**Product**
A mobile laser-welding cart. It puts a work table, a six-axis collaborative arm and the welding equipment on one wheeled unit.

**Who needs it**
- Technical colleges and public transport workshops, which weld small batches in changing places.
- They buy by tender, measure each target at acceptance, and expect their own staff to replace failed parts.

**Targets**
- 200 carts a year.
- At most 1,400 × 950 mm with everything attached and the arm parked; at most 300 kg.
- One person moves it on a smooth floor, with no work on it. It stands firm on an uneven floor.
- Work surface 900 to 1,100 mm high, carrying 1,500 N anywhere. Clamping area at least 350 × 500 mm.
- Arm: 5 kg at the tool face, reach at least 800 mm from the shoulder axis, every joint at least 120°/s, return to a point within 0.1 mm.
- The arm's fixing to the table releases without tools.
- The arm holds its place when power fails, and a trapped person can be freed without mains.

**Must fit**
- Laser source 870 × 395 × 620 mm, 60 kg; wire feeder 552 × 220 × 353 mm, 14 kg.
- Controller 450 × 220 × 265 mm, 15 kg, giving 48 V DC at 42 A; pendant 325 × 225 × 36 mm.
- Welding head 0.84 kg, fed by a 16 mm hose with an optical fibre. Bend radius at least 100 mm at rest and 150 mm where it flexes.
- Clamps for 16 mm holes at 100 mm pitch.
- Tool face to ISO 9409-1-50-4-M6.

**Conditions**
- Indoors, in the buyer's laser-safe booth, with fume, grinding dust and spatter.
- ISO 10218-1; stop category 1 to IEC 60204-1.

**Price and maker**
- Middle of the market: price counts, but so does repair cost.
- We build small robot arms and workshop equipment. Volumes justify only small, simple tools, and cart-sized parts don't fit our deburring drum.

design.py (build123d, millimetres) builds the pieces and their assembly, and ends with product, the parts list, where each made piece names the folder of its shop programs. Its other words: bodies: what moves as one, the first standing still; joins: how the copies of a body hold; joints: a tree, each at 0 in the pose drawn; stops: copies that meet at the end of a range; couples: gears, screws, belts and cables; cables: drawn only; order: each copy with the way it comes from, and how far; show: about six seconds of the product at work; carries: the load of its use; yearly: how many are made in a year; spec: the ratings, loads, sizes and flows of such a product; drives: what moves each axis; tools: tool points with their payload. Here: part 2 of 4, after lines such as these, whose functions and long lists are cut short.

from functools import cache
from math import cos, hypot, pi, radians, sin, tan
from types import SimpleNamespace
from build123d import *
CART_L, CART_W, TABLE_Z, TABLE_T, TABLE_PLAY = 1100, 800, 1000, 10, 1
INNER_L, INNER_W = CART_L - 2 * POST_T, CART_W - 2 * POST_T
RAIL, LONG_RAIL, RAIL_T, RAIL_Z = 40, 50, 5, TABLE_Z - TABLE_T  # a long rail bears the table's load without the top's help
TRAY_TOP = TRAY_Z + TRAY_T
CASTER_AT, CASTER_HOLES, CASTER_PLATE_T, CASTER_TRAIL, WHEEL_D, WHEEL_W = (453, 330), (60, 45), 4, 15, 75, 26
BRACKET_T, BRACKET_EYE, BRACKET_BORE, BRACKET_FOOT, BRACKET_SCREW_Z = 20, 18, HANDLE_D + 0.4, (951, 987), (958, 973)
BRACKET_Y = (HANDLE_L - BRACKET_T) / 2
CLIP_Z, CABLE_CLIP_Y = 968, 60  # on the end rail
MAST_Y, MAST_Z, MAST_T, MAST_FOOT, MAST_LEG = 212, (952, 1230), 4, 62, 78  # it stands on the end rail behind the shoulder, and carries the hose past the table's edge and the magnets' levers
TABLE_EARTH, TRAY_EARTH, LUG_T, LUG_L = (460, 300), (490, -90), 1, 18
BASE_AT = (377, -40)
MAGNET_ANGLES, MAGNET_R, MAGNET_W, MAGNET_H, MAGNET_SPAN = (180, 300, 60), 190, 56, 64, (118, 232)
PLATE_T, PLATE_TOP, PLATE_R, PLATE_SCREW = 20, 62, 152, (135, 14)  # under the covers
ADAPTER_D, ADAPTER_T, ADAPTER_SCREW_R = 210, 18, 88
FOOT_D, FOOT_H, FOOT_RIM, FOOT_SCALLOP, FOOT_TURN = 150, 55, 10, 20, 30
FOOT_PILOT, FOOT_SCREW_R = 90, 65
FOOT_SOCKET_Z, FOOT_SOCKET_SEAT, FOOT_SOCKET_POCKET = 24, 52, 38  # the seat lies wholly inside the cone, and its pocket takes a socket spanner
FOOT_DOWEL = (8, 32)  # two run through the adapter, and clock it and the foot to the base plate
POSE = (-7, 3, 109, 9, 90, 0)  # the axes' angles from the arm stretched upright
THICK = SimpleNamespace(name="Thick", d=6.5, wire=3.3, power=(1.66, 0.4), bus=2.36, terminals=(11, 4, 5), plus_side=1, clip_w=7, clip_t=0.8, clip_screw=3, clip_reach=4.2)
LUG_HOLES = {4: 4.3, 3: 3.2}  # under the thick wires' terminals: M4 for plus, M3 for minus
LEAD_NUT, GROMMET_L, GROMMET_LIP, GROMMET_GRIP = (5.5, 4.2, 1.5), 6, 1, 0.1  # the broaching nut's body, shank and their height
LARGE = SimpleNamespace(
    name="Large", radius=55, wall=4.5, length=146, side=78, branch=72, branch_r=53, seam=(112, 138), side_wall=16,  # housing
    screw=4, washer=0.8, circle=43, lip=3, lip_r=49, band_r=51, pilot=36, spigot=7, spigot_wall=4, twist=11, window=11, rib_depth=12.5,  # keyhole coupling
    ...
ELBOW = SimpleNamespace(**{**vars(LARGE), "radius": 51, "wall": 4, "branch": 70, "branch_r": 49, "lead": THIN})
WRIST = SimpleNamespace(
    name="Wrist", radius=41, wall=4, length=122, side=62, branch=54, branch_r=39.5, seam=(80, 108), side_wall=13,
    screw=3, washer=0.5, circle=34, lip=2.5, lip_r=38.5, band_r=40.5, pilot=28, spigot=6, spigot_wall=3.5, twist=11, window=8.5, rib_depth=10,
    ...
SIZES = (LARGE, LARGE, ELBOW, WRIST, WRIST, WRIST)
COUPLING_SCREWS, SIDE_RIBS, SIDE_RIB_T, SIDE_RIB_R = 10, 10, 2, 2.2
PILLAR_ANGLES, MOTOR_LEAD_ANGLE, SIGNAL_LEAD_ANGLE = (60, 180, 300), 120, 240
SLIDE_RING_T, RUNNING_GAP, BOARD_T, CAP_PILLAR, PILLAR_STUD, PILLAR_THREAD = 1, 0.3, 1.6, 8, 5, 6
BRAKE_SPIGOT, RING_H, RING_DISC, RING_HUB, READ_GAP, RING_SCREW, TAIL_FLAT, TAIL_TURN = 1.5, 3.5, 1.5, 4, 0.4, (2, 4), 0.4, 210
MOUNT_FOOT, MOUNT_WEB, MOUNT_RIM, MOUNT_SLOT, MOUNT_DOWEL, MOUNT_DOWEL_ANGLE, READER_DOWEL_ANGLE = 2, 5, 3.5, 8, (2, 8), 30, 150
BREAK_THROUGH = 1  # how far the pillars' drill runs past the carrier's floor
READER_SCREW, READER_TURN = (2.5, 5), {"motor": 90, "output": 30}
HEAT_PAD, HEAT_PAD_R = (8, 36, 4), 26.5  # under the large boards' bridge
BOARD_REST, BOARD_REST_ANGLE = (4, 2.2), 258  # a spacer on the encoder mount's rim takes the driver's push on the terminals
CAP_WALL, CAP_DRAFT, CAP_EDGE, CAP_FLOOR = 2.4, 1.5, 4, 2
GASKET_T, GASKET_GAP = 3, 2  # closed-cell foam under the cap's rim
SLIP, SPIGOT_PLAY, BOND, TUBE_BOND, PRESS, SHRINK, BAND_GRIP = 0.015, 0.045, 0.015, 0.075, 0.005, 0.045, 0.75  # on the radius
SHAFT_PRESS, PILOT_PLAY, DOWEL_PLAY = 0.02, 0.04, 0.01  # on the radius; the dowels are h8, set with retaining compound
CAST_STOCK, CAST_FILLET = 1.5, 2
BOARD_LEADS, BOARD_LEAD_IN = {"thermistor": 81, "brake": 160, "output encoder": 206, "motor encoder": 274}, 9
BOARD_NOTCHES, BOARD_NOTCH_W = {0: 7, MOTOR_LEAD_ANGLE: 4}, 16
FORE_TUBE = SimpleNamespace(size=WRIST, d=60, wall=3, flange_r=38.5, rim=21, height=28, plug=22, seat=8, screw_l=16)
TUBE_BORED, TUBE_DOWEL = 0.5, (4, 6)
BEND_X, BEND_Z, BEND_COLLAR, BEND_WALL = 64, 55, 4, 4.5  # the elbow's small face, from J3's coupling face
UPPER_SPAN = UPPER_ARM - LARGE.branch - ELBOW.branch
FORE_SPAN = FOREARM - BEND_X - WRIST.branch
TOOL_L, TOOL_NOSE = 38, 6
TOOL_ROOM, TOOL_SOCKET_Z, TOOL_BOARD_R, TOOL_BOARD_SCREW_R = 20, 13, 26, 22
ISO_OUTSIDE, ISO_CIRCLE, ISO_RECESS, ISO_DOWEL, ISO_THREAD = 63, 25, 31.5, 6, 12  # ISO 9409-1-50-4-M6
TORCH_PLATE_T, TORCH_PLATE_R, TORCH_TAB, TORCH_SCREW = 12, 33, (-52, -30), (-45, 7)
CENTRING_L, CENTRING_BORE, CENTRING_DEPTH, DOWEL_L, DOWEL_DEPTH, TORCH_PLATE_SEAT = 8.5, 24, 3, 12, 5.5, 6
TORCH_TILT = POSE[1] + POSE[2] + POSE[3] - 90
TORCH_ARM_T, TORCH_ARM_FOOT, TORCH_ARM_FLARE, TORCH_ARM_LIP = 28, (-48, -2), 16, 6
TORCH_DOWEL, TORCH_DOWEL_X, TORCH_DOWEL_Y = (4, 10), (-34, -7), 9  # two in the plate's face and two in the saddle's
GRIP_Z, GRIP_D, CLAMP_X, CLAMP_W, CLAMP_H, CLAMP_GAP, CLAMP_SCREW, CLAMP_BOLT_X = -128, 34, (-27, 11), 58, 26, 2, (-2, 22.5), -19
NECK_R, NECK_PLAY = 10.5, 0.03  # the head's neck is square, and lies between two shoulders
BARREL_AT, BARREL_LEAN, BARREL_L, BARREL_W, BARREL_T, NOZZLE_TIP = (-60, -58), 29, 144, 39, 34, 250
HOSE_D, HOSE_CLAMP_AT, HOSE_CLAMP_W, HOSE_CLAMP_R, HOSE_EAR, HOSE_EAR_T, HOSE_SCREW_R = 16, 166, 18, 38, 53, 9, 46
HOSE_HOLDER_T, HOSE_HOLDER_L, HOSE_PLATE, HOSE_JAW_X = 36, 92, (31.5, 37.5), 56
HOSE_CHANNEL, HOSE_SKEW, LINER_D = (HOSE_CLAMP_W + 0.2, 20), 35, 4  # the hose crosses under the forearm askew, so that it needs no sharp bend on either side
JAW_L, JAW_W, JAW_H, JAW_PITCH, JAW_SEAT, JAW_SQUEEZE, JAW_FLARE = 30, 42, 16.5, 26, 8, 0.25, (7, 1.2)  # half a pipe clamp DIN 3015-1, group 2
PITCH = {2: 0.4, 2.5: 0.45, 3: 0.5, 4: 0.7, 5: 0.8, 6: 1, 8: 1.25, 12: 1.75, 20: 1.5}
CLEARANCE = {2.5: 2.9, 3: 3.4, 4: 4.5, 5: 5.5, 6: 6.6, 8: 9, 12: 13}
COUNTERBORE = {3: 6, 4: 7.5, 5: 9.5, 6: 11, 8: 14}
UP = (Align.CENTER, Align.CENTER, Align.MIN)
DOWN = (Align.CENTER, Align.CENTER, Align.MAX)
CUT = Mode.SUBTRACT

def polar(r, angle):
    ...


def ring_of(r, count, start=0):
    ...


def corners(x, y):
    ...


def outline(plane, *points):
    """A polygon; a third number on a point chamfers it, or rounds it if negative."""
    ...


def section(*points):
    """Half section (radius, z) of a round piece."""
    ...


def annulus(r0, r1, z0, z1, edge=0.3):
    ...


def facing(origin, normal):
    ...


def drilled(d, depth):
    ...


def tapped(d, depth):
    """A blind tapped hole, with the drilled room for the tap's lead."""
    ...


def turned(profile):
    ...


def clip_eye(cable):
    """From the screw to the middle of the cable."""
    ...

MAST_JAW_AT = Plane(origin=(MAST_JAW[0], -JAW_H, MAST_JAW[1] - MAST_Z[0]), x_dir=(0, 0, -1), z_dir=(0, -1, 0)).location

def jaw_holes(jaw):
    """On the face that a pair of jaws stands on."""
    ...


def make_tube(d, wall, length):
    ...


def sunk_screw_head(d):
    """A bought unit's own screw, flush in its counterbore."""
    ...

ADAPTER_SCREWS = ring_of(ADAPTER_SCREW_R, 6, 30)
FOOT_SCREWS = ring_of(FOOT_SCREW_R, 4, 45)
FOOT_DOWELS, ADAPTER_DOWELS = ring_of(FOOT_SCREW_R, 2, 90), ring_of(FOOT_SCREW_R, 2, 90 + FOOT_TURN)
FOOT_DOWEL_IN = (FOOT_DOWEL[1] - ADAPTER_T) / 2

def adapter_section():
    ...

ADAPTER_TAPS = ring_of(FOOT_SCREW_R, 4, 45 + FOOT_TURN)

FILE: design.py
def make_adapter():
    with BuildPart() as part:
        revolve(adapter_section(), Axis.Z)
        with Locations([(x, y, ADAPTER_T) for x, y in ADAPTER_SCREWS]):
            CounterBoreHole(CLEARANCE[8] / 2, COUNTERBORE[8] / 2, 8.5, ADAPTER_T)
        with Locations([(x, y, ADAPTER_T) for x, y in ADAPTER_TAPS]):
            drilled(8, ADAPTER_T)
        with Locations([(x, y, ADAPTER_T) for x, y in ADAPTER_DOWELS]):
            drilled(FOOT_DOWEL[0], ADAPTER_T)
    return part.part


# ================================================================ couplings: z out of the face that takes the screws
def coupling_holes(s):
    return ring_of(s.circle, COUPLING_SCREWS, 180 / COUPLING_SCREWS)


def coupling_screw_l(s):
    return 12 if s.screw == 4 else 10


def coupling_thread(s):
    return 11.2 if s.screw == 4 else 8.8


def pilot_depth(s):
    return s.spigot + 0.5


def pilot_section(s):
    return section((0, 0), (s.pilot + 0.5, 0), (s.pilot, -0.5), (s.pilot, -pilot_depth(s)), (0, -pilot_depth(s)))


def locating_place(s, r):
    return facing((r, 0, -s.spigot / 2), (1, 0, 0))


def coupling_face(s, place, rim):
    """Pilot bore, ring of tapped holes and the radial hole of the locating screw."""
    revolve(place * pilot_section(s), Axis.Z.located(place), mode=CUT)
    with Locations([place * Pos(at) for at in coupling_holes(s)]):
        tapped(s.screw, coupling_thread(s))
    with Locations(place * locating_place(s, rim + 1)):
        drilled(s.screw, rim + 2 - s.pilot)


def spigot_hole(s):
    with Locations(locating_place(s, s.pilot + 1)):
        drilled(s.screw + 0.1, s.spigot_wall + 2)


def foot_section():
    s, r = LARGE, FOOT_D / 2
    return section((FOOT_PILOT / 2, -FOOT_H, 0.6), (r, -FOOT_H, 0.5), (r, FOOT_RIM - FOOT_H, -3), (s.branch_r, -16, -20), (s.branch_r, 0, 0.5), (s.pilot, 0, 0.5), (s.pilot, -17), (FOOT_PILOT / 2, -26))


FOOT_SOCKET = facing((FOOT_SOCKET_SEAT, 0, FOOT_SOCKET_Z - FOOT_H), (1, 0, 0))
FOOT_DOWEL_HOLES = [facing((x, y, -FOOT_H), (0, 0, -1)) for x, y in FOOT_DOWELS]


def make_foot():
    with BuildPart() as part:
        revolve(foot_section(), Axis.Z)
        coupling_face(LARGE, Location(), LARGE.branch_r)
        with BuildSketch(Plane.XY.offset(FOOT_RIM - FOOT_H)):
            with PolarLocations(FOOT_SCREW_R + FOOT_SCALLOP / 2, 4, 45):
                SlotCenterToCenter(FOOT_SCALLOP, FOOT_SCALLOP)
        extrude(amount=FOOT_H, mode=CUT)
        with Locations([(x, y, FOOT_RIM - FOOT_H) for x, y in FOOT_SCREWS]):
            drilled(CLEARANCE[8], FOOT_RIM)
        with Locations(FOOT_DOWEL_HOLES):
            drilled(FOOT_DOWEL[0], FOOT_DOWEL_IN + 1)
        with Locations(FOOT_SOCKET):
            Cylinder(FOOT_SOCKET_POCKET / 2, FOOT_D / 2, align=UP, mode=CUT)
            drilled(20, 24)
    return part.part


# ================================================================ joint modules
def side_face(s):
    return Plane(origin=(s.branch, 0, s.side), x_dir=(0, 0, 1), z_dir=(1, 0, 0)).location


def seam_plane(s):
    low, high = s.seam
    return Plane(origin=(0, 0, (low + high) / 2), x_dir=(2 * s.radius, 0, high - low), z_dir=(low - high, 0, 2 * s.radius))


def slide_ring_z(s):
    """Between it and the washers, an ordinary open spanner reaches the coupling's screws."""
    return s.hub - (1.5 if s.name == "Wrist" else 2)


def housing_front(s):
    return slide_ring_z(s) + SLIDE_RING_T + RUNNING_GAP


def housing_skin(s, stock=0):
    """Barrel and side branch with the blend between them."""
    with BuildPart() as part:
        with Locations((0, 0, housing_front(s) - stock)):
            Cylinder(s.radius, s.length + 2 * stock, align=UP, rotation=(0, 0, 180))
        with Locations(side_face(s) * Pos(0, 0, stock)):
            Cylinder(s.branch_r, s.branch + stock, align=DOWN)
        fillet([e for e in part.edges() if e.geom_type not in (GeomType.LINE, GeomType.CIRCLE)], 3)
    return part.part


def housing_room(s, stock=0, prints=0):
    """The cored hollow on both sides of the bulkhead, with the branch's."""
    z0, z1, inside, neck = housing_front(s) - prints, s.length + prints, s.radius - s.wall, s.carrier_r + 0.5 - stock
    with BuildPart() as part:
        with Locations(side_face(s) * Pos(0, 0, -s.side_wall)):
            Cylinder(s.branch_r - s.wall, s.branch - s.side_wall, align=DOWN)
        with Locations((0, 0, s.collar - CAST_STOCK)):
            Cylinder(s.length, s.bulkhead - s.collar + CAST_STOCK, align=UP, mode=CUT)
        fillet(part.edges().filter_by(lambda e: e.center().X > 1), CAST_FILLET + 0.5)
        seat = (s.bore - stock, s.collar - stock) + ((-CAST_FILLET,) if stock else ())
        revolve(section((0, z0), (s.bore - stock, z0), seat, (neck, s.collar - stock), (neck, s.bulkhead), (inside, s.bulkhead, -CAST_FILLET), (inside, z1), (0, z1)), Axis.Z)
    return part.part


def rib_pocket(s):
    """One of the pockets between the ribs of the side face."""
    r0, r1, half = s.window + SIDE_RIB_T, s.pilot - SIDE_RIB_T, 180 / SIDE_RIBS
    with BuildSketch() as sketch:
        Circle(r1)
        Circle(r0, mode=CUT)
        tip = SIDE_RIB_T / 2 / sin(radians(half))
        Polygon((tip, 0), (tip + r1, -r1 * tan(radians(half))), (tip + r1, r1 * tan(radians(half))), align=None, mode=Mode.INTERSECT)
        fillet(sketch.vertices(), SIDE_RIB_R * s.window / LARGE.window)
    return sketch.sketch


def unit_holes(s):
    return ring_of(s.unit_circle, s.unit_screws, 180 / s.unit_screws)


def make_housing(s):
    front, face = housing_front(s), side_face(s)
    with BuildPart() as part:
        add(housing_skin(s))
        split(bisect_by=seam_plane(s), keep=Keep.BOTTOM)
        add(housing_room(s), mode=CUT)
        with Locations((0, 0, front)):
            Cone(s.bore + 0.5, s.bore - 0.5, 1, align=UP, mode=CUT)
        coupling_face(s, face, s.branch_r)
        with Locations(face):
            drilled(2 * s.window, s.side_wall + 2.5)
        for k in range(SIDE_RIBS):
            extrude(face * Rot(0, 0, k * 360 / SIDE_RIBS) * rib_pocket(s), -s.rib_depth, mode=CUT)
        with Locations([(x, y, s.bulkhead) for x, y in unit_holes(s)]):
            drilled(s.screw, s.bulkhead - s.collar)
    return part.part


def pillar_places(s):
    return [polar(s.pillar_r, a) for a in PILLAR_ANGLES]


def cap_rim(s):
    return seam_plane(s).offset(GASKET_GAP)


def cap_seat(s):
    return s.board + BOARD_T + CAP_PILLAR


def cap_skin(s):
    """The cap's outside with its three screw wells, down past the seam."""
    low, draft = s.seam[0], tan(radians(CAP_DRAFT))
    with BuildPart() as part:
        revolve(section((0, low - 2), (s.radius + 0.3 + 2 * draft, low - 2), (s.radius + 0.3 - (s.length - low) * draft, s.length, -CAP_EDGE), (0, s.length)), Axis.Z)
        well = revolve(section((0, 0), (3.6, 0, -0.7), (3.8, 6), (0, 6)), Axis.Z, mode=Mode.PRIVATE)
        with Locations([(x, y, cap_seat(s) + CAP_FLOOR) for x, y in pillar_places(s)]):
            add(well, mode=CUT)
            drilled(CLEARANCE[3], CAP_FLOOR)
    return part.part


def cap_room(s):
    low, draft, r = s.seam[0], tan(radians(CAP_DRAFT)), s.radius + 0.3 - CAP_WALL
    with BuildPart() as part:
        revolve(section((0, low - 4), (r + 4 * draft, low - 4), (r - (s.length - CAP_WALL - low) * draft, s.length - CAP_WALL, CAP_WALL - CAP_EDGE), (0, s.length - CAP_WALL)), Axis.Z)
        with Locations([(x, y, cap_seat(s)) for x, y in pillar_places(s)]):
            Cone(5.3, 5.6, 6, align=UP, mode=CUT)
        fillet(part.faces().sort_by(Axis.Z)[-1].inner_wires().edges(), 1)
    return part.part


def make_cap(s):
    with BuildPart() as part:
        add(cap_skin(s))
        add(cap_room(s), mode=CUT)
        split(bisect_by=cap_rim(s), keep=Keep.TOP)
    return part.part


def make_gasket(s):
    stretch = 1 / seam_plane(s).z_dir.Z
    with BuildPart() as part:
        with BuildSketch():
            for r, mode in ((s.radius - 0.2, Mode.ADD), (s.radius - s.wall + 0.2, CUT)):
                Ellipse(r * stretch, r, mode=mode)
        extrude(amount=GASKET_T)
    return part.part


def flange_section(s):
    spigot, bore, boss = s.pilot - SPIGOT_PLAY, s.tail[0] / 2, s.boss_r - SLIP
    return section((bore, 0, 0.3), (s.pilot - s.spigot_wall, 0), (s.pilot - s.spigot_wall, -s.spigot, 0.3), (spigot, -s.spigot, 0.5), (spigot, 0), (s.lip_r, 0, 0.3), (s.lip_r, s.lip, 0.3),
                   (s.hub_r, s.lip), (s.hub_r, s.hub, 0.5), (boss, s.hub), (boss, s.hub + 2, 0.4), (bore, s.hub + 2, 0.3))


def flange_holes(s):
    return ring_of(s.flange_circle, s.flange_screws, 180 / s.flange_screws)


def keyhole_d(s):
    return 8.5 if s.screw == 4 else 6.8


def make_output_flange(s):
    with BuildPart() as part:
        revolve(flange_section(s), Axis.Z)
        with BuildSketch(mode=Mode.PRIVATE) as keyhole:
            with BuildLine(mode=Mode.PRIVATE) as slot:
                CenterArc((0, 0), s.circle, 0, s.twist)
            SlotArc(slot.edge(), CLEARANCE[s.screw])
            with Locations(polar(s.circle, s.twist)):
                Circle(keyhole_d(s) / 2)
        with BuildSketch():
            with PolarLocations(0, COUPLING_SCREWS, 180 / COUPLING_SCREWS):
                add(keyhole.sketch)
        extrude(amount=s.lip, mode=CUT)
        with Locations([facing((x, y, 0), (0, 0, -1)) for x, y in flange_holes(s)]):
            CounterBoreHole(CLEARANCE[s.flange_screw] / 2, COUNTERBORE[s.flange_screw] / 2, s.flange_screw, s.hub)
        spigot_hole(s)
    return part.part


def make_slide_ring(s):
    return make_tube(2 * s.lip_r, s.lip_r - s.hub_r - 0.15, SLIDE_RING_T)


def band_section(s):
    """Drawn into the lip and the slide ring that it is stretched over."""
    top = slide_ring_z(s) + SLIDE_RING_T
    return section((s.lip_r - BAND_GRIP, 0.1), (s.band_r, 0.1, -0.6), (s.band_r, top, -0.6), (s.lip_r - BAND_GRIP, top))


def make_band(s):
    return turned(band_section(s))


def through_holes(s, z, depth):
    with Locations([(x, y, z) for x, y in unit_holes(s)]):
        drilled(CLEARANCE[s.screw], depth)


def unit_screw_z(s):
    return s.hub + 1.5 + s.screw


def race_ridge(s, r):
    """The row of crossed rollers, as a ridge between the rings."""
    z = (s.hub + s.case) / 2 - 2
    return (r, z - 2), (r + 2, z), (r, z + 2)


def make_reducer_case(s):
    r, front = s.bore - SLIP, s.hub + 1
    with BuildPart() as part:
        revolve(section((s.race + 0.04, front), *race_ridge(s, s.race + 0.04), (s.race + 0.04, s.case), (r, s.case), (r, front, 0.3)), Axis.Z)
        with Locations([facing((x, y, front), (0, 0, -1)) for x, y in unit_holes(s)]):
            CounterBoreHole(CLEARANCE[s.screw] / 2, COUNTERBORE[s.screw] / 2, unit_screw_z(s) - front, s.case)
    return part.part


def make_circular_spline(s):
    r, groove, (_, z0, z1) = s.bore - SLIP, s.oring / 2, s.wave
    with BuildPart() as part:
        revolve(section((s.gear_bore, s.case), (r, s.case), (r, s.gear, 0.5), (groove + 2.1, s.gear), (groove + 2.1, s.gear - 1.2), (groove, s.gear - 1.2), (groove, s.gear), (s.gear_bore, s.gear, 0.4),
                        (s.gear_bore, z1), (s.cup + 0.1, z1), (s.cup + 0.1, z0), (s.gear_bore, z0)), Axis.Z)
        through_holes(s, s.gear, s.gear)
    return part.part


def ring_back(s):
    return s.case - (6 if s.name == "Large" else 4)


def make_output_ring(s):
    with BuildPart() as part:
        revolve(section((s.boss_r, s.hub, 0.4), (s.race, s.hub), *race_ridge(s, s.race), (s.race, ring_back(s)), (s.boss_r, ring_back(s))), Axis.Z)
        with Locations([facing((x, y, s.hub), (0, 0, -1)) for x, y in flange_holes(s)]):
            drilled(s.flange_screw, s.flange_screw_l - 2)
    return part.part


def inner_seal_z(s):
    return ring_back(s) + 2.5 - s.inner_seal[2]


def make_flexspline(s):
    bore, z, seat = s.tube[0] / 2 + 0.2, ring_back(s), s.inner_seal[1] / 2
    return turned(section((bore, s.hub + 3), (s.boss_r, s.hub + 3), (s.boss_r, z), (s.boss_r + 2, z), (s.boss_r + 2, z + 0.5), (s.cup, z + 0.5), (s.cup, s.wave[2]), (s.cup - 0.6, s.wave[2]),
                          (s.cup - 0.6, z + 1.1), (s.boss_r, z + 1.1), (s.boss_r, z + 3), (seat, z + 3, 0.4), (seat, inner_seal_z(s)), (bore, inner_seal_z(s))))


def flatted_bore(r, flat, z0, z1):
    """With a lead-in at both ends."""
    with BuildSketch(Plane.XY.offset(z0)) as sketch:
        Circle(r)
        with Locations((flat, 0)):
            Rectangle(2, 2 * r, align=(Align.MIN, Align.CENTER), mode=CUT)
    extrude(sketch.sketch, z1 - z0, mode=CUT)
    for z, way in ((z0, 1), (z1, -1)):
        revolve(section((0, z), (r + 0.2, z), (flat - 0.2, z + way * (r - flat + 0.4)), (0, z + way * (r - flat + 0.4))), Axis.Z, mode=CUT)


def make_wave_generator(s):
    (hub, z0, z1), r = s.wave, s.cup - 0.65
    with BuildPart() as part:
        revolve(section((0, hub), (s.shaft_end + 4, hub), (s.shaft_end + 4, z0 + 2), (r - 7, z0 + 2), (r - 7, z0), (r, z0, 0.5), (r, z1, 0.3), (0, z1)), Axis.Z)
        flatted_bore(s.shaft_end, s.flats[0], hub, z1)
    return part.part


def nut_z(s):
    return s.wave[0] - s.nut[1]


def make_shaft_nut(s):
    """It draws the wave generator against the rotor shaft's shoulder."""
    with BuildPart() as part:
        with BuildSketch():
            RegularPolygon(s.nut[0] / 2, 6, major_radius=False)
            Circle(s.shaft_end, mode=CUT)
        extrude(amount=s.nut[1])
    return part.part


def make_o_ring(s):
    with BuildPart() as part:
        Torus(s.oring / 2 + 0.75, 0.75)
    return part.part


def bearing_plate_section(s):
    (_, outer, wide), boss, rim, spigot = s.bearing, s.gear_bore - SLIP, s.bore - SLIP, s.stator_r - PILOT_PLAY
    end, step = s.bearing_z + wide, s.plate + (s.stack[0] - s.end_turn - s.plate) * 0.75
    return section((s.seal[1] / 2, s.gear - 2, 0.4), (boss, s.gear - 2, 0.4), (boss, s.gear), (rim, s.gear, 0.3), (rim, s.plate, 0.3), (spigot, s.plate), (spigot, step, 0.4),
                   (s.gap_r - 0.7, step), (s.gap_r - 0.7, end, 0.3), (outer / 2 + BOND, end, 0.4), (outer / 2 + BOND, s.bearing_z), (s.seal[1] / 2, s.bearing_z))


def make_bearing_plate(s):
    with BuildPart() as part:
        revolve(bearing_plate_section(s), Axis.Z)
        through_holes(s, s.plate, s.plate)
    return part.part


def make_lip_seal(bore, outer, wide):
    """Its lip, and the grease, are at z = 0."""
    r, rim = bore / 2, outer / 2
    return turned(section((r - 0.1, 0.6), (r + 1, 0), (r + 1, wide - 1), (rim - 1, wide - 1), (rim - 1, 0), (rim + 0.04, 0), (rim + 0.04, wide, 0.3), (r + 0.3, wide)))


def mount_seat(s):
    """Radius of the carrier's boss that centres the encoder mount, and the height of the step round it."""
    return s.brake_r + 0.5, s.back - MOUNT_FOOT


def carrier_section(s):
    (_, outer, wide), (boss, step), rim, relief, bore = s.bearing, mount_seat(s), s.bore - SLIP, s.stator_r - 1.5, s.seal[1] / 2
    return section((s.stator_r, s.plate, 0.5), (rim, s.plate, 0.3), (rim, s.collar, 0.6), (s.carrier_r, s.collar), (s.carrier_r, step, 0.5), (boss - PILOT_PLAY, step), (boss - PILOT_PLAY, s.back, 0.4), (bore, s.back, 0.3), (bore, s.floor + wide + 0.1),
                   (outer / 2 + BOND, s.floor + wide + 0.1), (outer / 2 + BOND, s.floor, 0.4), (relief, s.floor), (relief, s.stack[1]), (s.stator_r, s.stack[1]))


def brake_holes(s):
    return [polar(s.brake_circle, a) for a in PILLAR_ANGLES]


def mount_dowel_at(s):
    return polar(s.pillar_r + 1.5, MOUNT_DOWEL_ANGLE)


MOUNT_DOWEL_IN = MOUNT_DOWEL[1] - MOUNT_FOOT - 0.5


def notches(angles, start, width, corner, z0, z1):
    """Open from the radius start outward."""
    with BuildSketch(Plane.XY.offset(z0)) as sketch:
        with Locations([Rot(0, 0, a) * Pos(start + 20, 0) for a in angles]):
            SlotOverall(40, width) if 2 * corner == width else RectangleRounded(40, width, corner)
    extrude(sketch.sketch, z1 - z0, mode=CUT)


def lead_notch(s):
    """Inner radius and floor of the carrier's notch, which the motor's plug passes."""
    return s.bearing[1] / 2 + 3, s.stack[1] + 2


def pillar_hole(s):
    """Depth of the thread, and of the drilled hole, which opens fully into the motor's room."""
    return PILLAR_STUD + 0.8, mount_seat(s)[1] - s.floor + BREAK_THROUGH


def make_motor_carrier(s):
    (_, step), (notch_r, notch_z), (thread_l, hole_l) = mount_seat(s), lead_notch(s), pillar_hole(s)
    with BuildPart() as part:
        revolve(carrier_section(s), Axis.Z)
        through_holes(s, s.collar, s.collar)
        with Locations([(x, y, s.back) for x, y in brake_holes(s)]):
            drilled(s.brake_screw, s.back - s.floor)
        with Locations([(x, y, step) for x, y in pillar_places(s)]):
            drilled(3, thread_l)
            drilled(3 - PITCH[3], hole_l)
        with Locations((*mount_dowel_at(s), step)):
            drilled(MOUNT_DOWEL[0], MOUNT_DOWEL_IN)
        notches([MOTOR_LEAD_ANGLE], notch_r, s.lead_notch, MOUNT_SLOT / 2, notch_z, s.back)
    return part.part


def make_stator(s):
    (z0, z1), r, coil = s.stack, s.stator_r + SHRINK, s.stator_r - 2
    return turned(section((s.gap_r, z0), (s.gap_r + 1, z0), (s.gap_r + 1, z0 - s.end_turn, -2), (coil, z0 - s.end_turn, -2), (coil, z0), (r, z0), (r, z1, 0.3), (coil, z1),
                          (coil, z1 + s.end_turn, -2), (s.gap_r + 1, z1 + s.end_turn, -2), (s.gap_r + 1, z1), (s.gap_r, z1)))


def make_rotor(s):
    return turned(annulus(s.shaft_r, s.gap_r - 0.5, *s.stack))


def brake_end(s):
    return s.back + s.brake


def motor_ring_z(s):
    return brake_end(s) + 0.5


def shaft_ends(s):
    return inner_seal_z(s) + 0.5, motor_ring_z(s) + RING_H


def shaft_seats(s):
    """The ground lands, as diameter, from and to: the inner seal's and the two bearings'."""
    bore, _, wide = s.bearing
    return (s.inner_seal[0], shaft_ends(s)[0], nut_z(s) - 0.5), (bore + 2 * PRESS, s.wave[2], s.bearing_z + wide), (bore + 2 * PRESS, s.floor, s.floor + wide + 1)


def shaft_section(s, stock=0):
    """From the front: seal land, thread and wave generator, bearing, rotor, bearing, brake, code ring. stock: what the lathe leaves on the ground lands."""
    (land, z0, z1), (seat, _, front), (_, _, rear) = [(d / 2 + stock, a, b) for d, a, b in shaft_seats(s)]
    end, body, ring, last = s.shaft_end - 0.01, s.shaft_r - 0.02, s.inner_seal[0] / 2 - 0.01, shaft_ends(s)[1]
    return section((s.shaft_bore, z0, 0.3), (land, z0, 0.4), (land, z1), (end, nut_z(s)), (end, s.wave[2]), (seat, s.wave[2], 0.2), (seat, front), (body, front), (body, front + 0.4), (body + 1.5, front + 0.4), (body + 1.5, s.stack[0]), (body, s.stack[0]),
                   (body, s.floor, 0.3), (seat, s.floor), (seat, rear, 0.3), (end, rear), (end, motor_ring_z(s), 0.2), (ring, motor_ring_z(s)), (ring, last, 0.3), (s.shaft_bore, last, 0.3))


def shaft_flats(s):
    """Distance from the axis, from and to."""
    return (s.flats[0] - 0.01, nut_z(s) - 0.5, s.wave[2]), (s.flats[1] - 0.01, s.back, shaft_ends(s)[1])


def shaft_thread(s):
    return nut_z(s) - 0.5, s.wave[0] + 1


def make_rotor_shaft(s):
    with BuildPart() as part:
        revolve(shaft_section(s), Axis.Z)
        for x, z0, z1 in shaft_flats(s):
            with Locations((x, 0, z0)):
                Box(2, 2 * s.shaft_end, z1 - z0, align=(Align.MIN, Align.CENTER, Align.MIN), mode=CUT)
    return part.part


def inner_ring_r(bore, outer, _):
    return bore / 2 + 0.16 * (outer - bore)


def make_inner_ring(bore, outer, wide):
    return turned(annulus(bore / 2, inner_ring_r(bore, outer, wide), 0, wide, 0.2))


def make_outer_ring(bore, outer, wide):
    return turned(annulus(inner_ring_r(bore, outer, wide) + 0.1, outer / 2, 0, wide, 0.2))


def make_brake_body(s):
    """Its spigot centres it in the carrier's bore."""
    z, bore, disc, spigot = brake_end(s) - 5, s.shaft_end + 3, s.brake_circle - 2.7, s.seal[1] / 2 - SLIP
    with BuildPart() as part:
        revolve(section((bore, s.back - BRAKE_SPIGOT), (spigot, s.back - BRAKE_SPIGOT, 0.3), (spigot, s.back), (s.brake_r, s.back, 0.3), (s.brake_r, z - 2.3), (s.brake_r - 0.6, z - 2.3), (s.brake_r - 0.6, z + 2.2), (s.brake_r, z + 2.2),
                        (s.brake_r, brake_end(s), 0.3), (bore, brake_end(s)), (bore, z + 2.1), (disc, z + 2.1), (disc, z - 0.1), (bore, z - 0.1)), Axis.Z)
        with Locations([(x, y, brake_end(s)) for x, y in brake_holes(s)]):
            drilled(CLEARANCE[s.brake_screw], s.brake)
    return part.part


def make_brake_disc(s):
    z, hub, disc = brake_end(s) - 5, s.shaft_end + 2.5, s.brake_circle - 3
    with BuildPart() as part:
        revolve(section((0, z - 4), (hub, z - 4), (hub, z), (disc, z), (disc, z + 2), (hub, z + 2), (hub, z + 4), (0, z + 4)), Axis.Z)
        flatted_bore(s.shaft_end, s.flats[1], z - 4, z + 4)
    return part.part


def mount_z(s):
    """The two faces of the encoder mount's web, and its rim."""
    low = shaft_ends(s)[1] + READ_GAP + BOARD_T
    return low, low + MOUNT_WEB, low + MOUNT_WEB + MOUNT_RIM


def tail_shoulder(s):
    return s.tail[1] / 2 - 1


def mount_section(s):
    (low, high, top), (bore, step), foot = mount_z(s), mount_seat(s), s.carrier_r - 0.5
    pilot, seat, floor = s.reader_r + SLIP, s.tail[1] / 2 + BOND, high - s.tail[2]
    return section((bore, step, 0.4), (foot, step, 0.3), (foot, s.back, 0.3), (s.mount_r, s.back), (s.mount_r, top, 0.3), (pilot, top, 0.3), (pilot, high), (seat, high, 0.3), (seat, floor),
                   (tail_shoulder(s), floor), (tail_shoulder(s), low), (pilot, low), (pilot, low - 1, 0.3), (bore, low - 1))


def reader_holes(s, which):
    return ring_of((s.ring_r + s.reader_r) / 2, 2, READER_TURN[which])


def reader_dowel_at(s):
    return polar((s.ring_r + s.reader_r) / 2, READER_DOWEL_ANGLE)


def mount_slots(s):
    """Angles and inner radius of the slots for the pillars and the thin leads."""
    return (*PILLAR_ANGLES, SIGNAL_LEAD_ANGLE), s.reader_r - 2


def make_encoder_mount(s):
    """A cup over the brake, piloted and dowelled on the carrier. It holds a reader on each face of its web and the output shaft's bearing between them, and takes the board's heat to the housing."""
    (_, high, top), (_, step) = mount_z(s), mount_seat(s)
    with BuildPart() as part:
        revolve(mount_section(s), Axis.Z)
        notches(*mount_slots(s), MOUNT_SLOT, MOUNT_SLOT / 2, s.back, top)
        with Locations(Rot(0, 0, MOTOR_LEAD_ANGLE) * Pos(s.mount_r + 1, 0, step)):  # the motor's leads lie on this flat while the motor slides into the housing
            Box(s.carrier_r, 2 * s.carrier_r, MOUNT_FOOT, align=(Align.MIN, Align.CENTER, Align.MIN), mode=CUT)
        with Locations([(x, y, s.back) for x, y in pillar_places(s)]):
            drilled(3.2, MOUNT_FOOT)
        with Locations((*mount_dowel_at(s), s.back), (*reader_dowel_at(s), high)):
            drilled(MOUNT_DOWEL[0], MOUNT_WEB)
        with Locations([(x, y, high) for which in READER_TURN for x, y in reader_holes(s, which)]):
            drilled(READER_SCREW[0], MOUNT_WEB)
    return part.part


def make_encoder_reader(s, which):
    with BuildPart() as part:
        revolve(annulus(tail_shoulder(s), s.reader_r, 0, BOARD_T, 0.1), Axis.Z)
        with Locations([(x, y, BOARD_T) for x, y in reader_holes(s, which)]):
            drilled(CLEARANCE[READER_SCREW[0]], BOARD_T)
        with Locations((*reader_dowel_at(s), BOARD_T)):
            drilled(MOUNT_DOWEL[0], BOARD_T)
    return part.part


def output_shaft_l(s):
    return mount_z(s)[1] + BOARD_T + READ_GAP + RING_DISC + 3


def ring_screw(s, which):
    """Where a code ring's set screw bears on its shaft's flat, and the ring's radius there."""
    if which == "motor":
        return facing((shaft_flats(s)[1][0], 0, motor_ring_z(s) + RING_H / 2), (1, 0, 0)), s.ring_r
    return facing((s.tail[0] / 2 - TAIL_FLAT, 0, output_shaft_l(s) - 1.5), (1, 0, 0)), s.tail[0] / 2 + RING_HUB


def ring_screw_hole(s, which):
    place, r = ring_screw(s, which)
    with Locations(place):
        Cylinder(RING_SCREW[0] / 2, r, align=UP, mode=CUT)


def make_motor_code_ring(s):
    """It sits on the rotor shaft's shoulder, which sets its reading gap."""
    with BuildPart() as part:
        revolve(annulus(s.inner_seal[0] / 2, s.ring_r, motor_ring_z(s), shaft_ends(s)[1], 0.2), Axis.Z)
        ring_screw_hole(s, "motor")
    return part.part


def make_output_code_ring(s):
    """Its nose sits on the bearing's inner ring, which sets its reading gap."""
    (_, high, _), end, bore, nose, hub = mount_z(s), output_shaft_l(s), s.tail[0] / 2 + PRESS + 0.01, inner_ring_r(*s.tail), ring_screw(s, "output")[1]
    disc = high + BOARD_T + READ_GAP
    with BuildPart() as part:
        revolve(section((bore, high, 0.3), (nose, high), (nose, disc), (s.ring_r, disc), (s.ring_r, disc + RING_DISC), (hub, disc + RING_DISC), (hub, end, 0.2), (bore, end, 0.2)), Axis.Z)
        ring_screw_hole(s, "output")
    return part.part


def output_shaft_seats(s):
    """The ground ends, as diameter, from and to: one is pressed into the flange, the other carries bearing and code ring."""
    return (s.tail[0] + 2 * SHAFT_PRESS, 0, s.hub + 2), (s.tail[0] + 2 * PRESS, mount_z(s)[0], output_shaft_l(s))


def output_shaft_section(s, stock=0):
    (front, z0, z1), (rear, z2, z3) = [(d / 2 + stock, a, b) for d, a, b in output_shaft_seats(s)]
    r, bore = s.tube[0] / 2, s.tube[1] / 2
    return section((bore, z0, 0.3), (front, z0, 0.4), (front, z1), (r, z1), (r, z2), (rear, z2), (rear, z3, 0.4), (bore, z3, 0.3))


def output_flat(s):
    """Distance from the axis, from and to."""
    return s.tail[0] / 2 - TAIL_FLAT, output_shaft_l(s) - 3, output_shaft_l(s)


def make_output_shaft(s):
    x, z0, z1 = output_flat(s)
    with BuildPart() as part:
        revolve(output_shaft_section(s), Axis.Z)
        with Locations((x, 0, z0)):
            Box(2, s.tube[0], z1 - z0, align=(Align.MIN, Align.CENTER, Align.MIN), mode=CUT)
    return part.part


def make_heat_pad():
    """Drawn half a millimetre into the board that squeezes it."""
    with BuildPart() as part:
        Box(*HEAT_PAD, align=UP)
    return part.part


def board_rest(s):
    return Rot(0, 0, BOARD_REST_ANGLE) * Pos((s.reader_r + s.mount_r) / 2, 0, mount_z(s)[2])


def board_rest_l(s):
    return s.board - mount_z(s)[2]


def make_board_rest(s):
    return turned(annulus(BOARD_REST[1] / 2, BOARD_REST[0] / 2, 0, board_rest_l(s), 0.1))


def make_wire_sleeve(s):
    return make_tube(s.tube[1] - 0.1, (s.tube[1] - 0.1 - s.sleeve) / 2, s.board)


def make_lead_grommet(s):
    """Slit along its side. It grips the bundle in the sleeve's end at the output flange."""
    r, bore, lip = s.sleeve / 2 + GROMMET_GRIP, s.lead.d / 2, s.tail[0] / 2 - 0.5
    return turned(section((bore, -GROMMET_LIP, 0.4), (lip, -GROMMET_LIP), (lip, 0), (r, 0), (r, GROMMET_L, 0.5), (bore, GROMMET_L, 0.4)))


def inward(r):
    """On the way of the shaft's leads over the board, with x toward the axis."""
    return Rot(0, 0, SIGNAL_LEAD_ANGLE) * Pos(r, 0) * Rot(0, 0, 180)


def lead_clip(s):
    """Where the clip's screw stands on the board."""
    return inward(s.clip_r + s.lead.clip_w / 2) * Rot(0, 0, 180) * Pos(0, -clip_eye(s.lead)[1])

def board_outline(s):
    with BuildSketch() as sketch:
        Circle(s.board_r)
        for angle, deep in BOARD_NOTCHES.items():
            with Locations(Rot(0, 0, angle) * Pos(s.board_r, 0)):
                RectangleRounded(2 * deep, BOARD_NOTCH_W, 2, mode=CUT)
        Circle(s.sleeve / 2 + 2, mode=CUT)
    return sketch.sketch


def board_sockets(s):
    """Where each socket's pins stand; a lying socket's mouth faces along x."""
    at = lambda angle, r: Rot(0, 0, angle) * Pos(r, 0)
    return {"shaft power": inward(s.terminal_r), "side power": Pos(s.side_socket) * Rot(0, 0, 90), "shaft bus": Pos(s.bus_sockets[0]), "side bus": Pos(s.bus_sockets[1]),
            "motor": at(MOTOR_LEAD_ANGLE, s.motor_socket_r), **{name: at(angle, s.board_r - BOARD_LEAD_IN) for name, angle in BOARD_LEADS.items()}}


def lug_places(s):
    """The terminals of plus and minus, with their screws' sizes."""
    return [(inward(s.terminal_r) * Pos(0, pole * s.lead.plus_side * s.lead.terminals[0]), d) for pole, d in zip((0.5, -0.5), LUG_HOLES)]


def make_drive_board(s):
    with BuildPart() as part:
        extrude(board_outline(s), BOARD_T)
        with Locations([(x, y, BOARD_T) for x, y in pillar_places(s)]):
            drilled(3.2, BOARD_T)
        with Locations(lead_clip(s) * Pos(0, 0, BOARD_T)):
            drilled(LEAD_NUT[1], BOARD_T)
        for place, d in lug_places(s) if s.lead is THICK else ():
            with Locations(place * Pos(0, 0, BOARD_T)):
                drilled(LUG_HOLES[d], BOARD_T)
    return part.part


# ================================================================ links
def tube_seat(t):
    return t.d / 2 - t.wall + TUBE_BORED


def tube_dowels(t, z):
    """Two opposite places on the tube's outside."""
    return [facing((0, side * t.d / 2, z), (0, side, 0)) for side in (-1, 1)]


def link_tube_section(t, span):
    r, seat, deep, length = t.d / 2, tube_seat(t), t.plug + 1, span - 2 * t.height
    return section((seat, 0, 0.5), (r, 0), (r, length), (seat, length, 0.5), (seat, length - deep), (r - t.wall, length - deep), (r - t.wall, deep), (seat, deep))


def link_tube_holes(t, span):
    return tube_dowels(t, t.plug / 2) + tube_dowels(t, span - 2 * t.height - t.plug / 2)


def make_link_tube(t, span):
    """All four holes are reamed in one jig, so the two joints' axes come out parallel."""
    with BuildPart() as part:
        revolve(link_tube_section(t, span), Axis.Z)
        with Locations(link_tube_holes(t, span)):
            drilled(TUBE_DOWEL[0], TUBE_DOWEL[1])
    return part.part


def fitting_dowels(t):
    return tube_dowels(t, t.height + t.plug / 2)


def fitting_section(t):
    s, plug, neck = t.size, tube_seat(t) - TUBE_BOND, t.d / 2 + 0.7
    spigot, bore, end = s.pilot - SPIGOT_PLAY, s.pilot - s.spigot_wall - 1, t.height + t.plug
    return section((bore, -s.spigot, 0.4), (spigot, -s.spigot, 0.5), (spigot, 0), (t.flange_r, 0, 0.4), (t.flange_r, t.rim, -2), (neck, t.height), (plug, t.height), (plug, end, 0.8), (bore, end, 0.4))


def make_tube_fitting(t):
    s = t.size
    with BuildPart() as part:
        revolve(fitting_section(t), Axis.Z)
        with Locations([(x, y, t.height) for x, y in coupling_holes(s)]):
            CounterBoreHole(CLEARANCE[s.screw] / 2, COUNTERBORE[s.screw] / 2, t.height - t.seat, t.height)
        with Locations(locating_place(s, s.pilot + 1)):
            drilled(s.screw + 0.1, s.spigot_wall + 3)
        with Locations(fitting_dowels(t)):
            drilled(TUBE_DOWEL[0], 2 * TUBE_DOWEL[1])
    return part.part


BEND_FACE = Plane(origin=(BEND_X, 0, -BEND_Z), x_dir=(0, 0, 1), z_dir=(1, 0, 0)).location
BEND_R = (ELBOW.radius - 0.5, WRIST.branch_r)


def bend_loft(wall=0):
    """Round sections that fan through a quarter turn, from the large collar to the small one."""
    sections = []
    for angle in range(0, 91, 15):
        c, s, part = cos(radians(angle)), sin(radians(angle)), (1 - cos(radians(2 * angle))) / 2
        centre = ((BEND_X - BEND_COLLAR) * (1 - c), 0, -BEND_COLLAR - (BEND_Z - BEND_COLLAR) * s)
        with BuildSketch(Plane(origin=centre, x_dir=(c, 0, s), z_dir=(-s, 0, c))) as sketch:
            Circle(BEND_R[0] + (BEND_R[1] - BEND_R[0]) * part - wall)
        sections.append(sketch.sketch)
    with BuildPart() as part:
        loft(sections)
    return part.part


def elbow_skin(stock=0):
    with BuildPart() as part:
        add(bend_loft())
        with Locations(Pos(0, 0, stock)):
            Cylinder(BEND_R[0], BEND_COLLAR + stock, align=DOWN)
        with Locations(BEND_FACE * Pos(0, 0, stock)):
            Cylinder(BEND_R[1], BEND_COLLAR + stock, align=DOWN)
    return part.part


def elbow_room(prints=0):
    with BuildPart() as part:
        add(bend_loft(BEND_WALL))
        split(bisect_by=Plane.XY.offset(-LARGE.side_wall), keep=Keep.BOTTOM)
        split(bisect_by=Plane.YZ.offset(BEND_X - WRIST.side_wall), keep=Keep.BOTTOM)
        fillet(part.faces().filter_by(GeomType.PLANE).edges(), CAST_FILLET + 0.5)
        for place, s in ((Location(), LARGE), (BEND_FACE, WRIST)):
            with Locations(place * Pos(0, 0, prints)):
                Cylinder(s.pilot - 3, s.side_wall + prints + 4, align=DOWN)
    return part.part


def make_elbow():
    with BuildPart() as part:
        add(elbow_skin())
        add(elbow_room(), mode=CUT)
        coupling_face(LARGE, Location(), BEND_R[0])
        coupling_face(WRIST, BEND_FACE, BEND_R[1])
    return part.part


def hose_clamp_outline():
    with BuildSketch() as sketch:
        Circle(HOSE_CLAMP_R)
        Rectangle(2 * HOSE_EAR, 2 * HOSE_EAR_T + CLAMP_GAP)
        fillet(sketch.vertices().filter_by(lambda v: abs(v.X) < HOSE_CLAMP_R and v.Y != 0), 4.5)
        Circle(FORE_TUBE.d / 2, mode=CUT)
        split(bisect_by=Plane.XZ.offset(-CLAMP_GAP / 2), keep=Keep.BOTTOM)
    return sketch.sketch


HOSE_EAR_Y = HOSE_EAR_T + CLAMP_GAP / 2
HOSE_EARS = [facing((s * HOSE_SCREW_R, HOSE_EAR_Y, 0), (0, 1, 0)) for s in (-1, 1)]


def make_hose_clamp(holes=CLEARANCE[5]):
    with BuildPart() as part:
        extrude(hose_clamp_outline(), HOSE_CLAMP_W / 2, both=True)
        with Locations(HOSE_EARS):
            drilled(holes, HOSE_EAR_Y)
    return part.part


def hose_holder_outline():
    """x along the forearm from the clamp, y away from the tube's axis."""
    (near, far), top = HOSE_PLATE, HOSE_CLAMP_R + 2.5
    return outline(Plane.XY, (-15, top, -2), (11, top, -6), (17, near, -3), (HOSE_HOLDER_L, near, -2), (HOSE_HOLDER_L, far, -2), (25, far, -6), (14, top + 12, -4), (-15, top + 12, -3))


HOLDER_JAW_AT = Plane(origin=(HOSE_JAW_X, HOSE_PLATE[1] + JAW_H, HOSE_HOLDER_T / 2), x_dir=(-1, 0, 0), z_dir=(0, 1, 0)).location * Rot(0, 0, -HOSE_SKEW)


def make_hose_holder():
    with BuildPart() as part:
        extrude(hose_holder_outline(), HOSE_HOLDER_T)
        with Locations((0, HOSE_SCREW_R, HOSE_HOLDER_T)):  # the channel straddles the clamp's ear, so that the holder can't turn
            Box(HOSE_CHANNEL[0], HOSE_CLAMP_R, HOSE_CHANNEL[1], align=DOWN, mode=CUT)
            drilled(CLEARANCE[5], HOSE_HOLDER_T)
        with Locations(jaw_holes(HOLDER_JAW_AT)):
            drilled(6, HOSE_PLATE[1] - HOSE_PLATE[0])
    return part.part


# ================================================================ tool end and torch
ISO_HOLES = ring_of(ISO_CIRCLE, 4, 45)
TOOL_BOARD_SCREWS = ring_of(TOOL_BOARD_SCREW_R, 2, 90)
TOOL_SOCKET = facing((1 - WRIST.branch_r, 0, -TOOL_SOCKET_Z), (-1, 0, 0))


def tool_end_section():
    s, nose = WRIST, ISO_OUTSIDE / 2
    return section((0, -TOOL_ROOM - 3), (18, -TOOL_ROOM - 3), (18, -TOOL_ROOM), (s.pilot, -TOOL_ROOM), (s.pilot, 0, 0.5), (s.branch_r, 0, 0.4), (s.branch_r, TOOL_NOSE - TOOL_L, 1.5), (nose, TOOL_NOSE - TOOL_L),
                   (nose, -TOOL_L, 0.5), (ISO_RECESS / 2, -TOOL_L, 0.4), (ISO_RECESS / 2, 6 - TOOL_L), (0, 6 - TOOL_L))


def make_tool_end():
    with BuildPart() as part:
        revolve(tool_end_section(), Axis.Z)
        coupling_face(WRIST, Location(), WRIST.branch_r)
        with Locations([facing((x, y, -TOOL_L), (0, 0, -1)) for x, y in ISO_HOLES]):
            tapped(6, ISO_THREAD)
        with Locations(facing((ISO_CIRCLE, 0, -TOOL_L), (0, 0, -1))):
            drilled(ISO_DOWEL, 7)
        with Locations([(x, y, -TOOL_ROOM) for x, y in TOOL_BOARD_SCREWS]):
            tapped(3, 5.5)
        with Locations(TOOL_SOCKET):
            Cylinder(6.5, 2, align=UP, mode=CUT)
            drilled(8, 13)
    return part.part


def make_tool_board():
    with BuildPart() as part:
        with BuildSketch():
            Circle(TOOL_BOARD_R)
            with Locations(TOOL_BOARD_SCREWS):
                Circle(1.6, mode=CUT)
        extrude(amount=BOARD_T)
    return part.part


def centring_section():
    return annulus(CENTRING_BORE / 2, ISO_RECESS / 2 - SPIGOT_PLAY, 0, CENTRING_L, 0.5)


def make_centring_ring():
    return turned(centring_section())


TORCH_SCREWS = [(TORCH_SCREW[0], s * TORCH_SCREW[1]) for s in (-1, 1)]
PLATE_DOWELS, SADDLE_DOWELS = [[(x, s * TORCH_DOWEL_Y) for s in (-1, 1)] for x in TORCH_DOWEL_X]


def torch_plate_outline():
    with BuildSketch() as sketch:
        Circle(TORCH_PLATE_R)
        Rectangle(-TORCH_TAB[0], TORCH_ARM_T, align=(Align.MAX, Align.CENTER))
        fillet(sketch.vertices().filter_by(lambda v: TORCH_TAB[0] < v.X < 0), 8)
        fillet(sketch.vertices().group_by(Axis.X)[0], 3)
    return sketch.sketch


def make_torch_plate():
    with BuildPart() as part:
        extrude(torch_plate_outline(), TORCH_PLATE_T)
        with Locations([facing((x, y, 0), (0, 0, -1)) for x, y in ISO_HOLES]):
            CounterBoreHole(CLEARANCE[6] / 2, COUNTERBORE[6] / 2, TORCH_PLATE_SEAT, TORCH_PLATE_T)
        with Locations([(x, y, TORCH_PLATE_T) for x, y in TORCH_SCREWS]):
            drilled(CLEARANCE[5], TORCH_PLATE_T)
        with Locations([facing((x, y, 0), (0, 0, -1)) for x, y in PLATE_DOWELS]):
            drilled(TORCH_DOWEL[0], TORCH_DOWEL[1] / 2 + 1)
        with Locations((ISO_CIRCLE, 0, TORCH_PLATE_T)):
            drilled(ISO_DOWEL, DOWEL_DEPTH)
        with Locations((0, 0, TORCH_PLATE_T)):
            drilled(ISO_RECESS, CENTRING_DEPTH)
    return part.part


UNDER_PLATE = Rot(0, -TORCH_TILT, 0) * Pos(0, 0, -TORCH_PLATE_T)  # from the torch's level frame
TORCH_ARM_TOPS = [UNDER_PLATE * Pos(at) for at in TORCH_SCREWS]
TORCH_ARM_BOLTS = [(CLAMP_BOLT_X, s * TORCH_SCREW[1]) for s in (-1, 1)]
TORCH_ARM_DOWELS = [UNDER_PLATE * Pos(at) for at in PLATE_DOWELS] + [facing((x, y, GRIP_Z + CLAMP_H), (0, 0, -1)) for x, y in SADDLE_DOWELS]


def torch_arm_outline():
    (left, right, lip), foot = [(UNDER_PLATE * Pos(x, 0)).position for x in (*TORCH_TAB, TORCH_TAB[1] + TORCH_ARM_LIP)], GRIP_Z + CLAMP_H
    knee = foot + 14 + TORCH_ARM_FLARE
    return outline(Plane.XZ, (left.X, left.Z), (lip.X, lip.Z), (lip.X, lip.Z - 3), (right.X, lip.Z - TORCH_ARM_FLARE, -20), (right.X, knee, -20), (TORCH_ARM_FOOT[1], foot + 14, -6), (TORCH_ARM_FOOT[1], foot), (TORCH_ARM_FOOT[0], foot), (TORCH_ARM_FOOT[0], foot + 4), (left.X, foot + 4 + TORCH_ARM_FLARE, -20))


def make_torch_arm():
    with BuildPart() as part:
        extrude(torch_arm_outline(), TORCH_ARM_T / 2, both=True)
        with Locations(TORCH_ARM_TOPS + [facing((x, y, GRIP_Z + CLAMP_H), (0, 0, -1)) for x, y in TORCH_ARM_BOLTS]):
            tapped(5, 11.5)
        with Locations(TORCH_ARM_DOWELS):
            drilled(TORCH_DOWEL[0], TORCH_DOWEL[1] / 2)
    return part.part


def grip_clamp_outline():
    with BuildSketch(Plane.YZ.offset(CLAMP_X[0])) as sketch:
        with Locations((0, CLAMP_GAP / 2)):
            Rectangle(CLAMP_W, CLAMP_H - CLAMP_GAP / 2, align=(Align.CENTER, Align.MIN))
        fillet(sketch.vertices().group_by(Axis.Y)[-1], 2)
        RectangleRounded(GRIP_D, GRIP_D, NECK_R, mode=CUT)
    return sketch.sketch


CLAMP_SCREWS = [(CLAMP_SCREW[0], s * CLAMP_SCREW[1]) for s in (-1, 1)]
CLAMP_BOLT_SEAT, CLAMP_SCREW_SEAT = GRIP_D / 2 + 5.5, 12


def make_grip_saddle():
    with BuildPart() as part:
        extrude(grip_clamp_outline(), CLAMP_X[1] - CLAMP_X[0])
        with Locations([(x, y, CLAMP_H) for x, y in CLAMP_SCREWS]):
            drilled(5, CLAMP_H)
        with Locations([facing((x, y, 0), (0, 0, -1)) for x, y in TORCH_ARM_BOLTS]):
            CounterBoreHole(CLEARANCE[5] / 2, COUNTERBORE[5] / 2, CLAMP_BOLT_SEAT, CLAMP_H)
        with Locations([(x, y, CLAMP_H) for x, y in SADDLE_DOWELS]):
            drilled(TORCH_DOWEL[0], TORCH_DOWEL[1] / 2 + 1)
    return part.part


def make_grip_strap():
    with BuildPart() as part:
        extrude(grip_clamp_outline(), CLAMP_X[1] - CLAMP_X[0])
        with Locations([(x, y, CLAMP_H) for x, y in CLAMP_SCREWS]):
            CounterBoreHole(CLEARANCE[5] / 2, COUNTERBORE[5] / 2 - 0.25, CLAMP_H - CLAMP_SCREW_SEAT, CLAMP_H)
    return part.part


BARREL = Pos(BARREL_AT[0], 0, BARREL_AT[1]) * Rot(0, 180 + BARREL_LEAN, 0)  # z along the beam, -x toward the grip
GRIP_END = 42
WIRE_GUIDE = Pos(-58, 0, BARREL_L + 19) * Rot(0, 32, 0)


def make_laser_head():
    front, rear = CLAMP_X[0] - NECK_PLAY, CLAMP_X[1] + NECK_PLAY
    with BuildPart() as part:
        with BuildSketch(BARREL):
            RectangleRounded(BARREL_W, BARREL_T, 8)
        extrude(amount=BARREL_L)
        chamfer(part.faces().filter_by(Plane(BARREL)).edges(), 3)
        revolve(BARREL * section((0, BARREL_L), (12, BARREL_L), (12, BARREL_L + 24, 4), (0, BARREL_L + 24)), Axis.Z.located(BARREL))
        with BuildSketch(Plane.YZ.offset(front)):
            with Locations((0, GRIP_Z - 1)):
                RectangleRounded(GRIP_D - 2, 46, 9)
        extrude(amount=-69)
        with BuildSketch(Plane.YZ.offset(front)):
            with Locations((0, GRIP_Z)):
                RectangleRounded(GRIP_D - 2 * NECK_PLAY, GRIP_D, NECK_R + 0.5)
        extrude(amount=rear - front)
        back = lambda z: BARREL_AT[0] + BARREL_W / 2 / cos(radians(BARREL_LEAN)) + (z - BARREL_AT[1]) * tan(radians(BARREL_LEAN)) - 0.5
        top, bottom = GRIP_Z + 21.5, GRIP_Z - 23.5
        web = [(back(top + 22), top + 22), (back(top), top, -9), (CLAMP_X[0] - 6, top), (CLAMP_X[0] - 6, bottom), (back(bottom), bottom, -26), (back(bottom - 20), bottom - 20), (back(GRIP_Z) - 12, GRIP_Z)]
        extrude(outline(Plane.XZ, *web), 8, both=True)
        with Locations([BARREL * facing((-8, s * BARREL_T / 2, z), (0, s, 0)) for s in (-1, 1) for z in (50, 75)]):
            sunk_screw_head(5)
        with Locations([(front - 26, s * (GRIP_D / 2 - 1), GRIP_Z - 13) for s in (-1, 1)]):  # the trigger's seam
            Box(46, 2, 1.5, mode=CUT)
        grip, r = Pos(0, 0, GRIP_Z) * Rot(0, 90, 0), GRIP_D / 2
        revolve(grip * section((0, rear), (r + 5, rear), (r + 5, CLAMP_X[1] + 8), (r, CLAMP_X[1] + 10), (r - 1, GRIP_END - 10), (8, GRIP_END), (0, GRIP_END)), Axis.Z.located(grip))
        bow = [(-8, -2), (-16, -2), (-40, 4, -12), (-62, 24), (-55, 29), (-37, 12, -12), (-8, 6)]
        extrude(outline(Plane(BARREL * Rot(90, 0, 0)), *[(x, BARREL_L + z, *r) for x, z, *r in bow]), 4, both=True)
        with Locations(BARREL * Pos(0, 0, BARREL_L + 24)):
            drilled(10, 12)
        with Locations(BARREL * WIRE_GUIDE * Pos(0, 0, 20)):
            Cylinder(3.8, 20, align=DOWN)
            drilled(4, 20)
    return part.part


def make_nozzle():
    return turned(section((1.5, BARREL_L + 12), (5, BARREL_L + 12), (5, NOZZLE_TIP - 30), (6, NOZZLE_TIP - 30), (6, NOZZLE_TIP - 20), (2.5, NOZZLE_TIP), (1.5, NOZZLE_TIP)))


def make_wire_guide():
    """It brings the filler wire to the nozzle's tip."""
    return turned(section((0.9, 0), (2, 0), (2, 20), (3, 20), (3, 70), (1.5, 96), (0.9, 96)))


# ================================================================ where the modules stand
BASE = Pos(*BASE_AT, TABLE_Z)
FOOT = BASE * Pos(0, 0, PLATE_TOP + ADAPTER_T + FOOT_H) * Rot(0, 0, FOOT_TURN)
HOUSING_1 = FOOT * Rot(0, 0, POSE[0] - 90 - FOOT_TURN)
OUTPUT_2 = HOUSING_1 * side_face(LARGE)
HOUSING_2 = OUTPUT_2 * Rot(0, 0, POSE[1])
UPPER_ENDS = [HOUSING_2 * side_face(LARGE), HOUSING_2 * side_face(LARGE) * Pos(0, 0, UPPER_SPAN) * Rot(180, 0, 0)]
HOUSING_3 = UPPER_ENDS[1] * side_face(ELBOW).inverse()
OUTPUT_3 = HOUSING_3 * Rot(0, 0, POSE[2] - 180)
FORE_ENDS = [OUTPUT_3 * BEND_FACE, OUTPUT_3 * BEND_FACE * Pos(0, 0, FORE_SPAN) * Rot(0, 180, 0)]
HOUSING_4 = FORE_ENDS[1] * side_face(WRIST).inverse()
OUTPUT_4 = HOUSING_4 * Rot(0, 0, -POSE[3])
HOUSING_5 = OUTPUT_4 * side_face(WRIST).inverse()
OUTPUT_5 = HOUSING_5 * Rot(0, 0, POSE[4])
HOUSING_6 = OUTPUT_5 * side_face(WRIST).inverse()
OUTPUT_6 = HOUSING_6 * Rot(0, 0, POSE[5])
TOOL_FACE = OUTPUT_6 * Pos(0, 0, -TOOL_L)
TORCH = TOOL_FACE * Rot(0, TORCH_TILT, 0)
HOUSINGS = [HOUSING_1, HOUSING_2, HOUSING_3, HOUSING_4, HOUSING_5, HOUSING_6]
OUTPUTS = [FOOT, OUTPUT_2, OUTPUT_3, OUTPUT_4, OUTPUT_5, OUTPUT_6]
HOSE_CLAMP = FORE_ENDS[0] * Pos(0, 0, HOSE_CLAMP_AT - BEND_X) * Rot(0, 0, -90)  # x down from the tube, y toward the upper arm
HOSE_HOLDER = HOSE_CLAMP * Plane(origin=(0, HOSE_CHANNEL[1] - HOSE_EAR_Y - HOSE_HOLDER_T, 0), x_dir=(0, 0, 1), z_dir=(0, 1, 0)).location
FLIP = Rot(180, 0, 0)
CABLE_CLIP = Pos(INNER_L / 2, CABLE_CLIP_Y, CLIP_Z) * Rot(0, 90, 0)  # x down, z off the rail
MAST = Pos(INNER_L / 2, MAST_Y, MAST_Z[0])
ARM_JAWS, MAST_JAWS = HOSE_HOLDER * HOLDER_JAW_AT, MAST * MAST_JAW_AT  # x along the hose, toward the laser source
LEAD_CLIPS = [housing * Pos(0, 0, s.board + BOARD_T) * lead_clip(s) for s, housing in zip(SIZES, HOUSINGS)]
TABLE_LUG, TRAY_LUG = Pos(*TABLE_EARTH, RAIL_Z) * Rot(0, 180, 0), Pos(*TRAY_EARTH, TRAY_TOP) * Rot(0, 0, 180)


def copies(piece, frames, places=(Location(),)):
    return [frame * place * piece for frame in frames for place in places]


def at_height(points, z, turn=Location()):
    return [Pos(x, y, z) * turn for x, y, *_ in points]


def lifted(z):
    return [Pos(0, 0, z)]


def bearing_places(s):
    return [Pos(0, 0, s.bearing_z), Pos(0, 0, s.floor)]


def reader_z(s, which):
    low, high, _ = mount_z(s)
    return low - BOARD_T if which == "motor" else high


def reader_screws(s):
    return at_height(reader_holes(s, "motor"), reader_z(s, "motor"), FLIP) + at_height(reader_holes(s, "output"), reader_z(s, "output") + BOARD_T)


def mount_dowels(s):
    low, high, _ = mount_z(s)
    return [Pos(*mount_dowel_at(s), mount_seat(s)[1] - MOUNT_DOWEL_IN), Pos(*reader_dowel_at(s), (low + high - MOUNT_DOWEL[1]) / 2)]


TAIL = Rot(0, 0, TAIL_TURN)  # the output ring's set screw looks out over the low side of the seam


def ring_screws(s):
    return [turn * ring_screw(s, which)[0] * Pos(0, 0, RING_SCREW[1]) for which, turn in (("motor", Location()), ("output", TAIL))]


def link_dowels(t):
    return [place * Pos(0, 0, -TUBE_DOWEL[1]) for place in fitting_dowels(t)]


def hexagon_places(s):
    return [Rot(0, 0, (k + 0.5) * 360 / COUPLING_SCREWS) * Pos(s.circle, 0, s.lip) * Rot(0, 0, 30) for k in range(COUPLING_SCREWS)]


def pillars(s, z):
    return [Rot(0, 0, a) * Pos(s.pillar_r, 0, z) for a in PILLAR_ANGLES]


def locating_screw_l(s):
    return 16 if s.screw == 4 else 12


def locating(s):
    return [locating_place(s, s.pilot - 3 + locating_screw_l(s))]


if __name__ == "__main__":
    L, W = LARGE, WRIST
    LH, LO, WH, WO = HOUSINGS[:3], OUTPUTS[:3], HOUSINGS[3:], OUTPUTS[3:]
    ARMS = [BASE * Rot(0, 0, a) for a in MAGNET_ANGLES]
    SIDES = [BASE * Rot(0, 0, a + 60) for a in MAGNET_ANGLES]
    CASTERS = [Pos(x, y) for x, y in corners(*CASTER_AT)]
    FORKS = [place * Rot(0, 0, 0 if place.position.X < 0 else 180) for place in CASTERS]
    RAILS = [Rot(0, 0, a) * Pos(0, (INNER_L if a % 180 else INNER_W) / 2, RAIL_Z) * FLIP for a in (0, 180, 270, 90)]
    BRACKETS = [Pos(-INNER_L / 2, s * BRACKET_Y + BRACKET_T / 2, BRACKET_FOOT[0]) * Rot(90, 0, 0) for s in (-1, 1)]
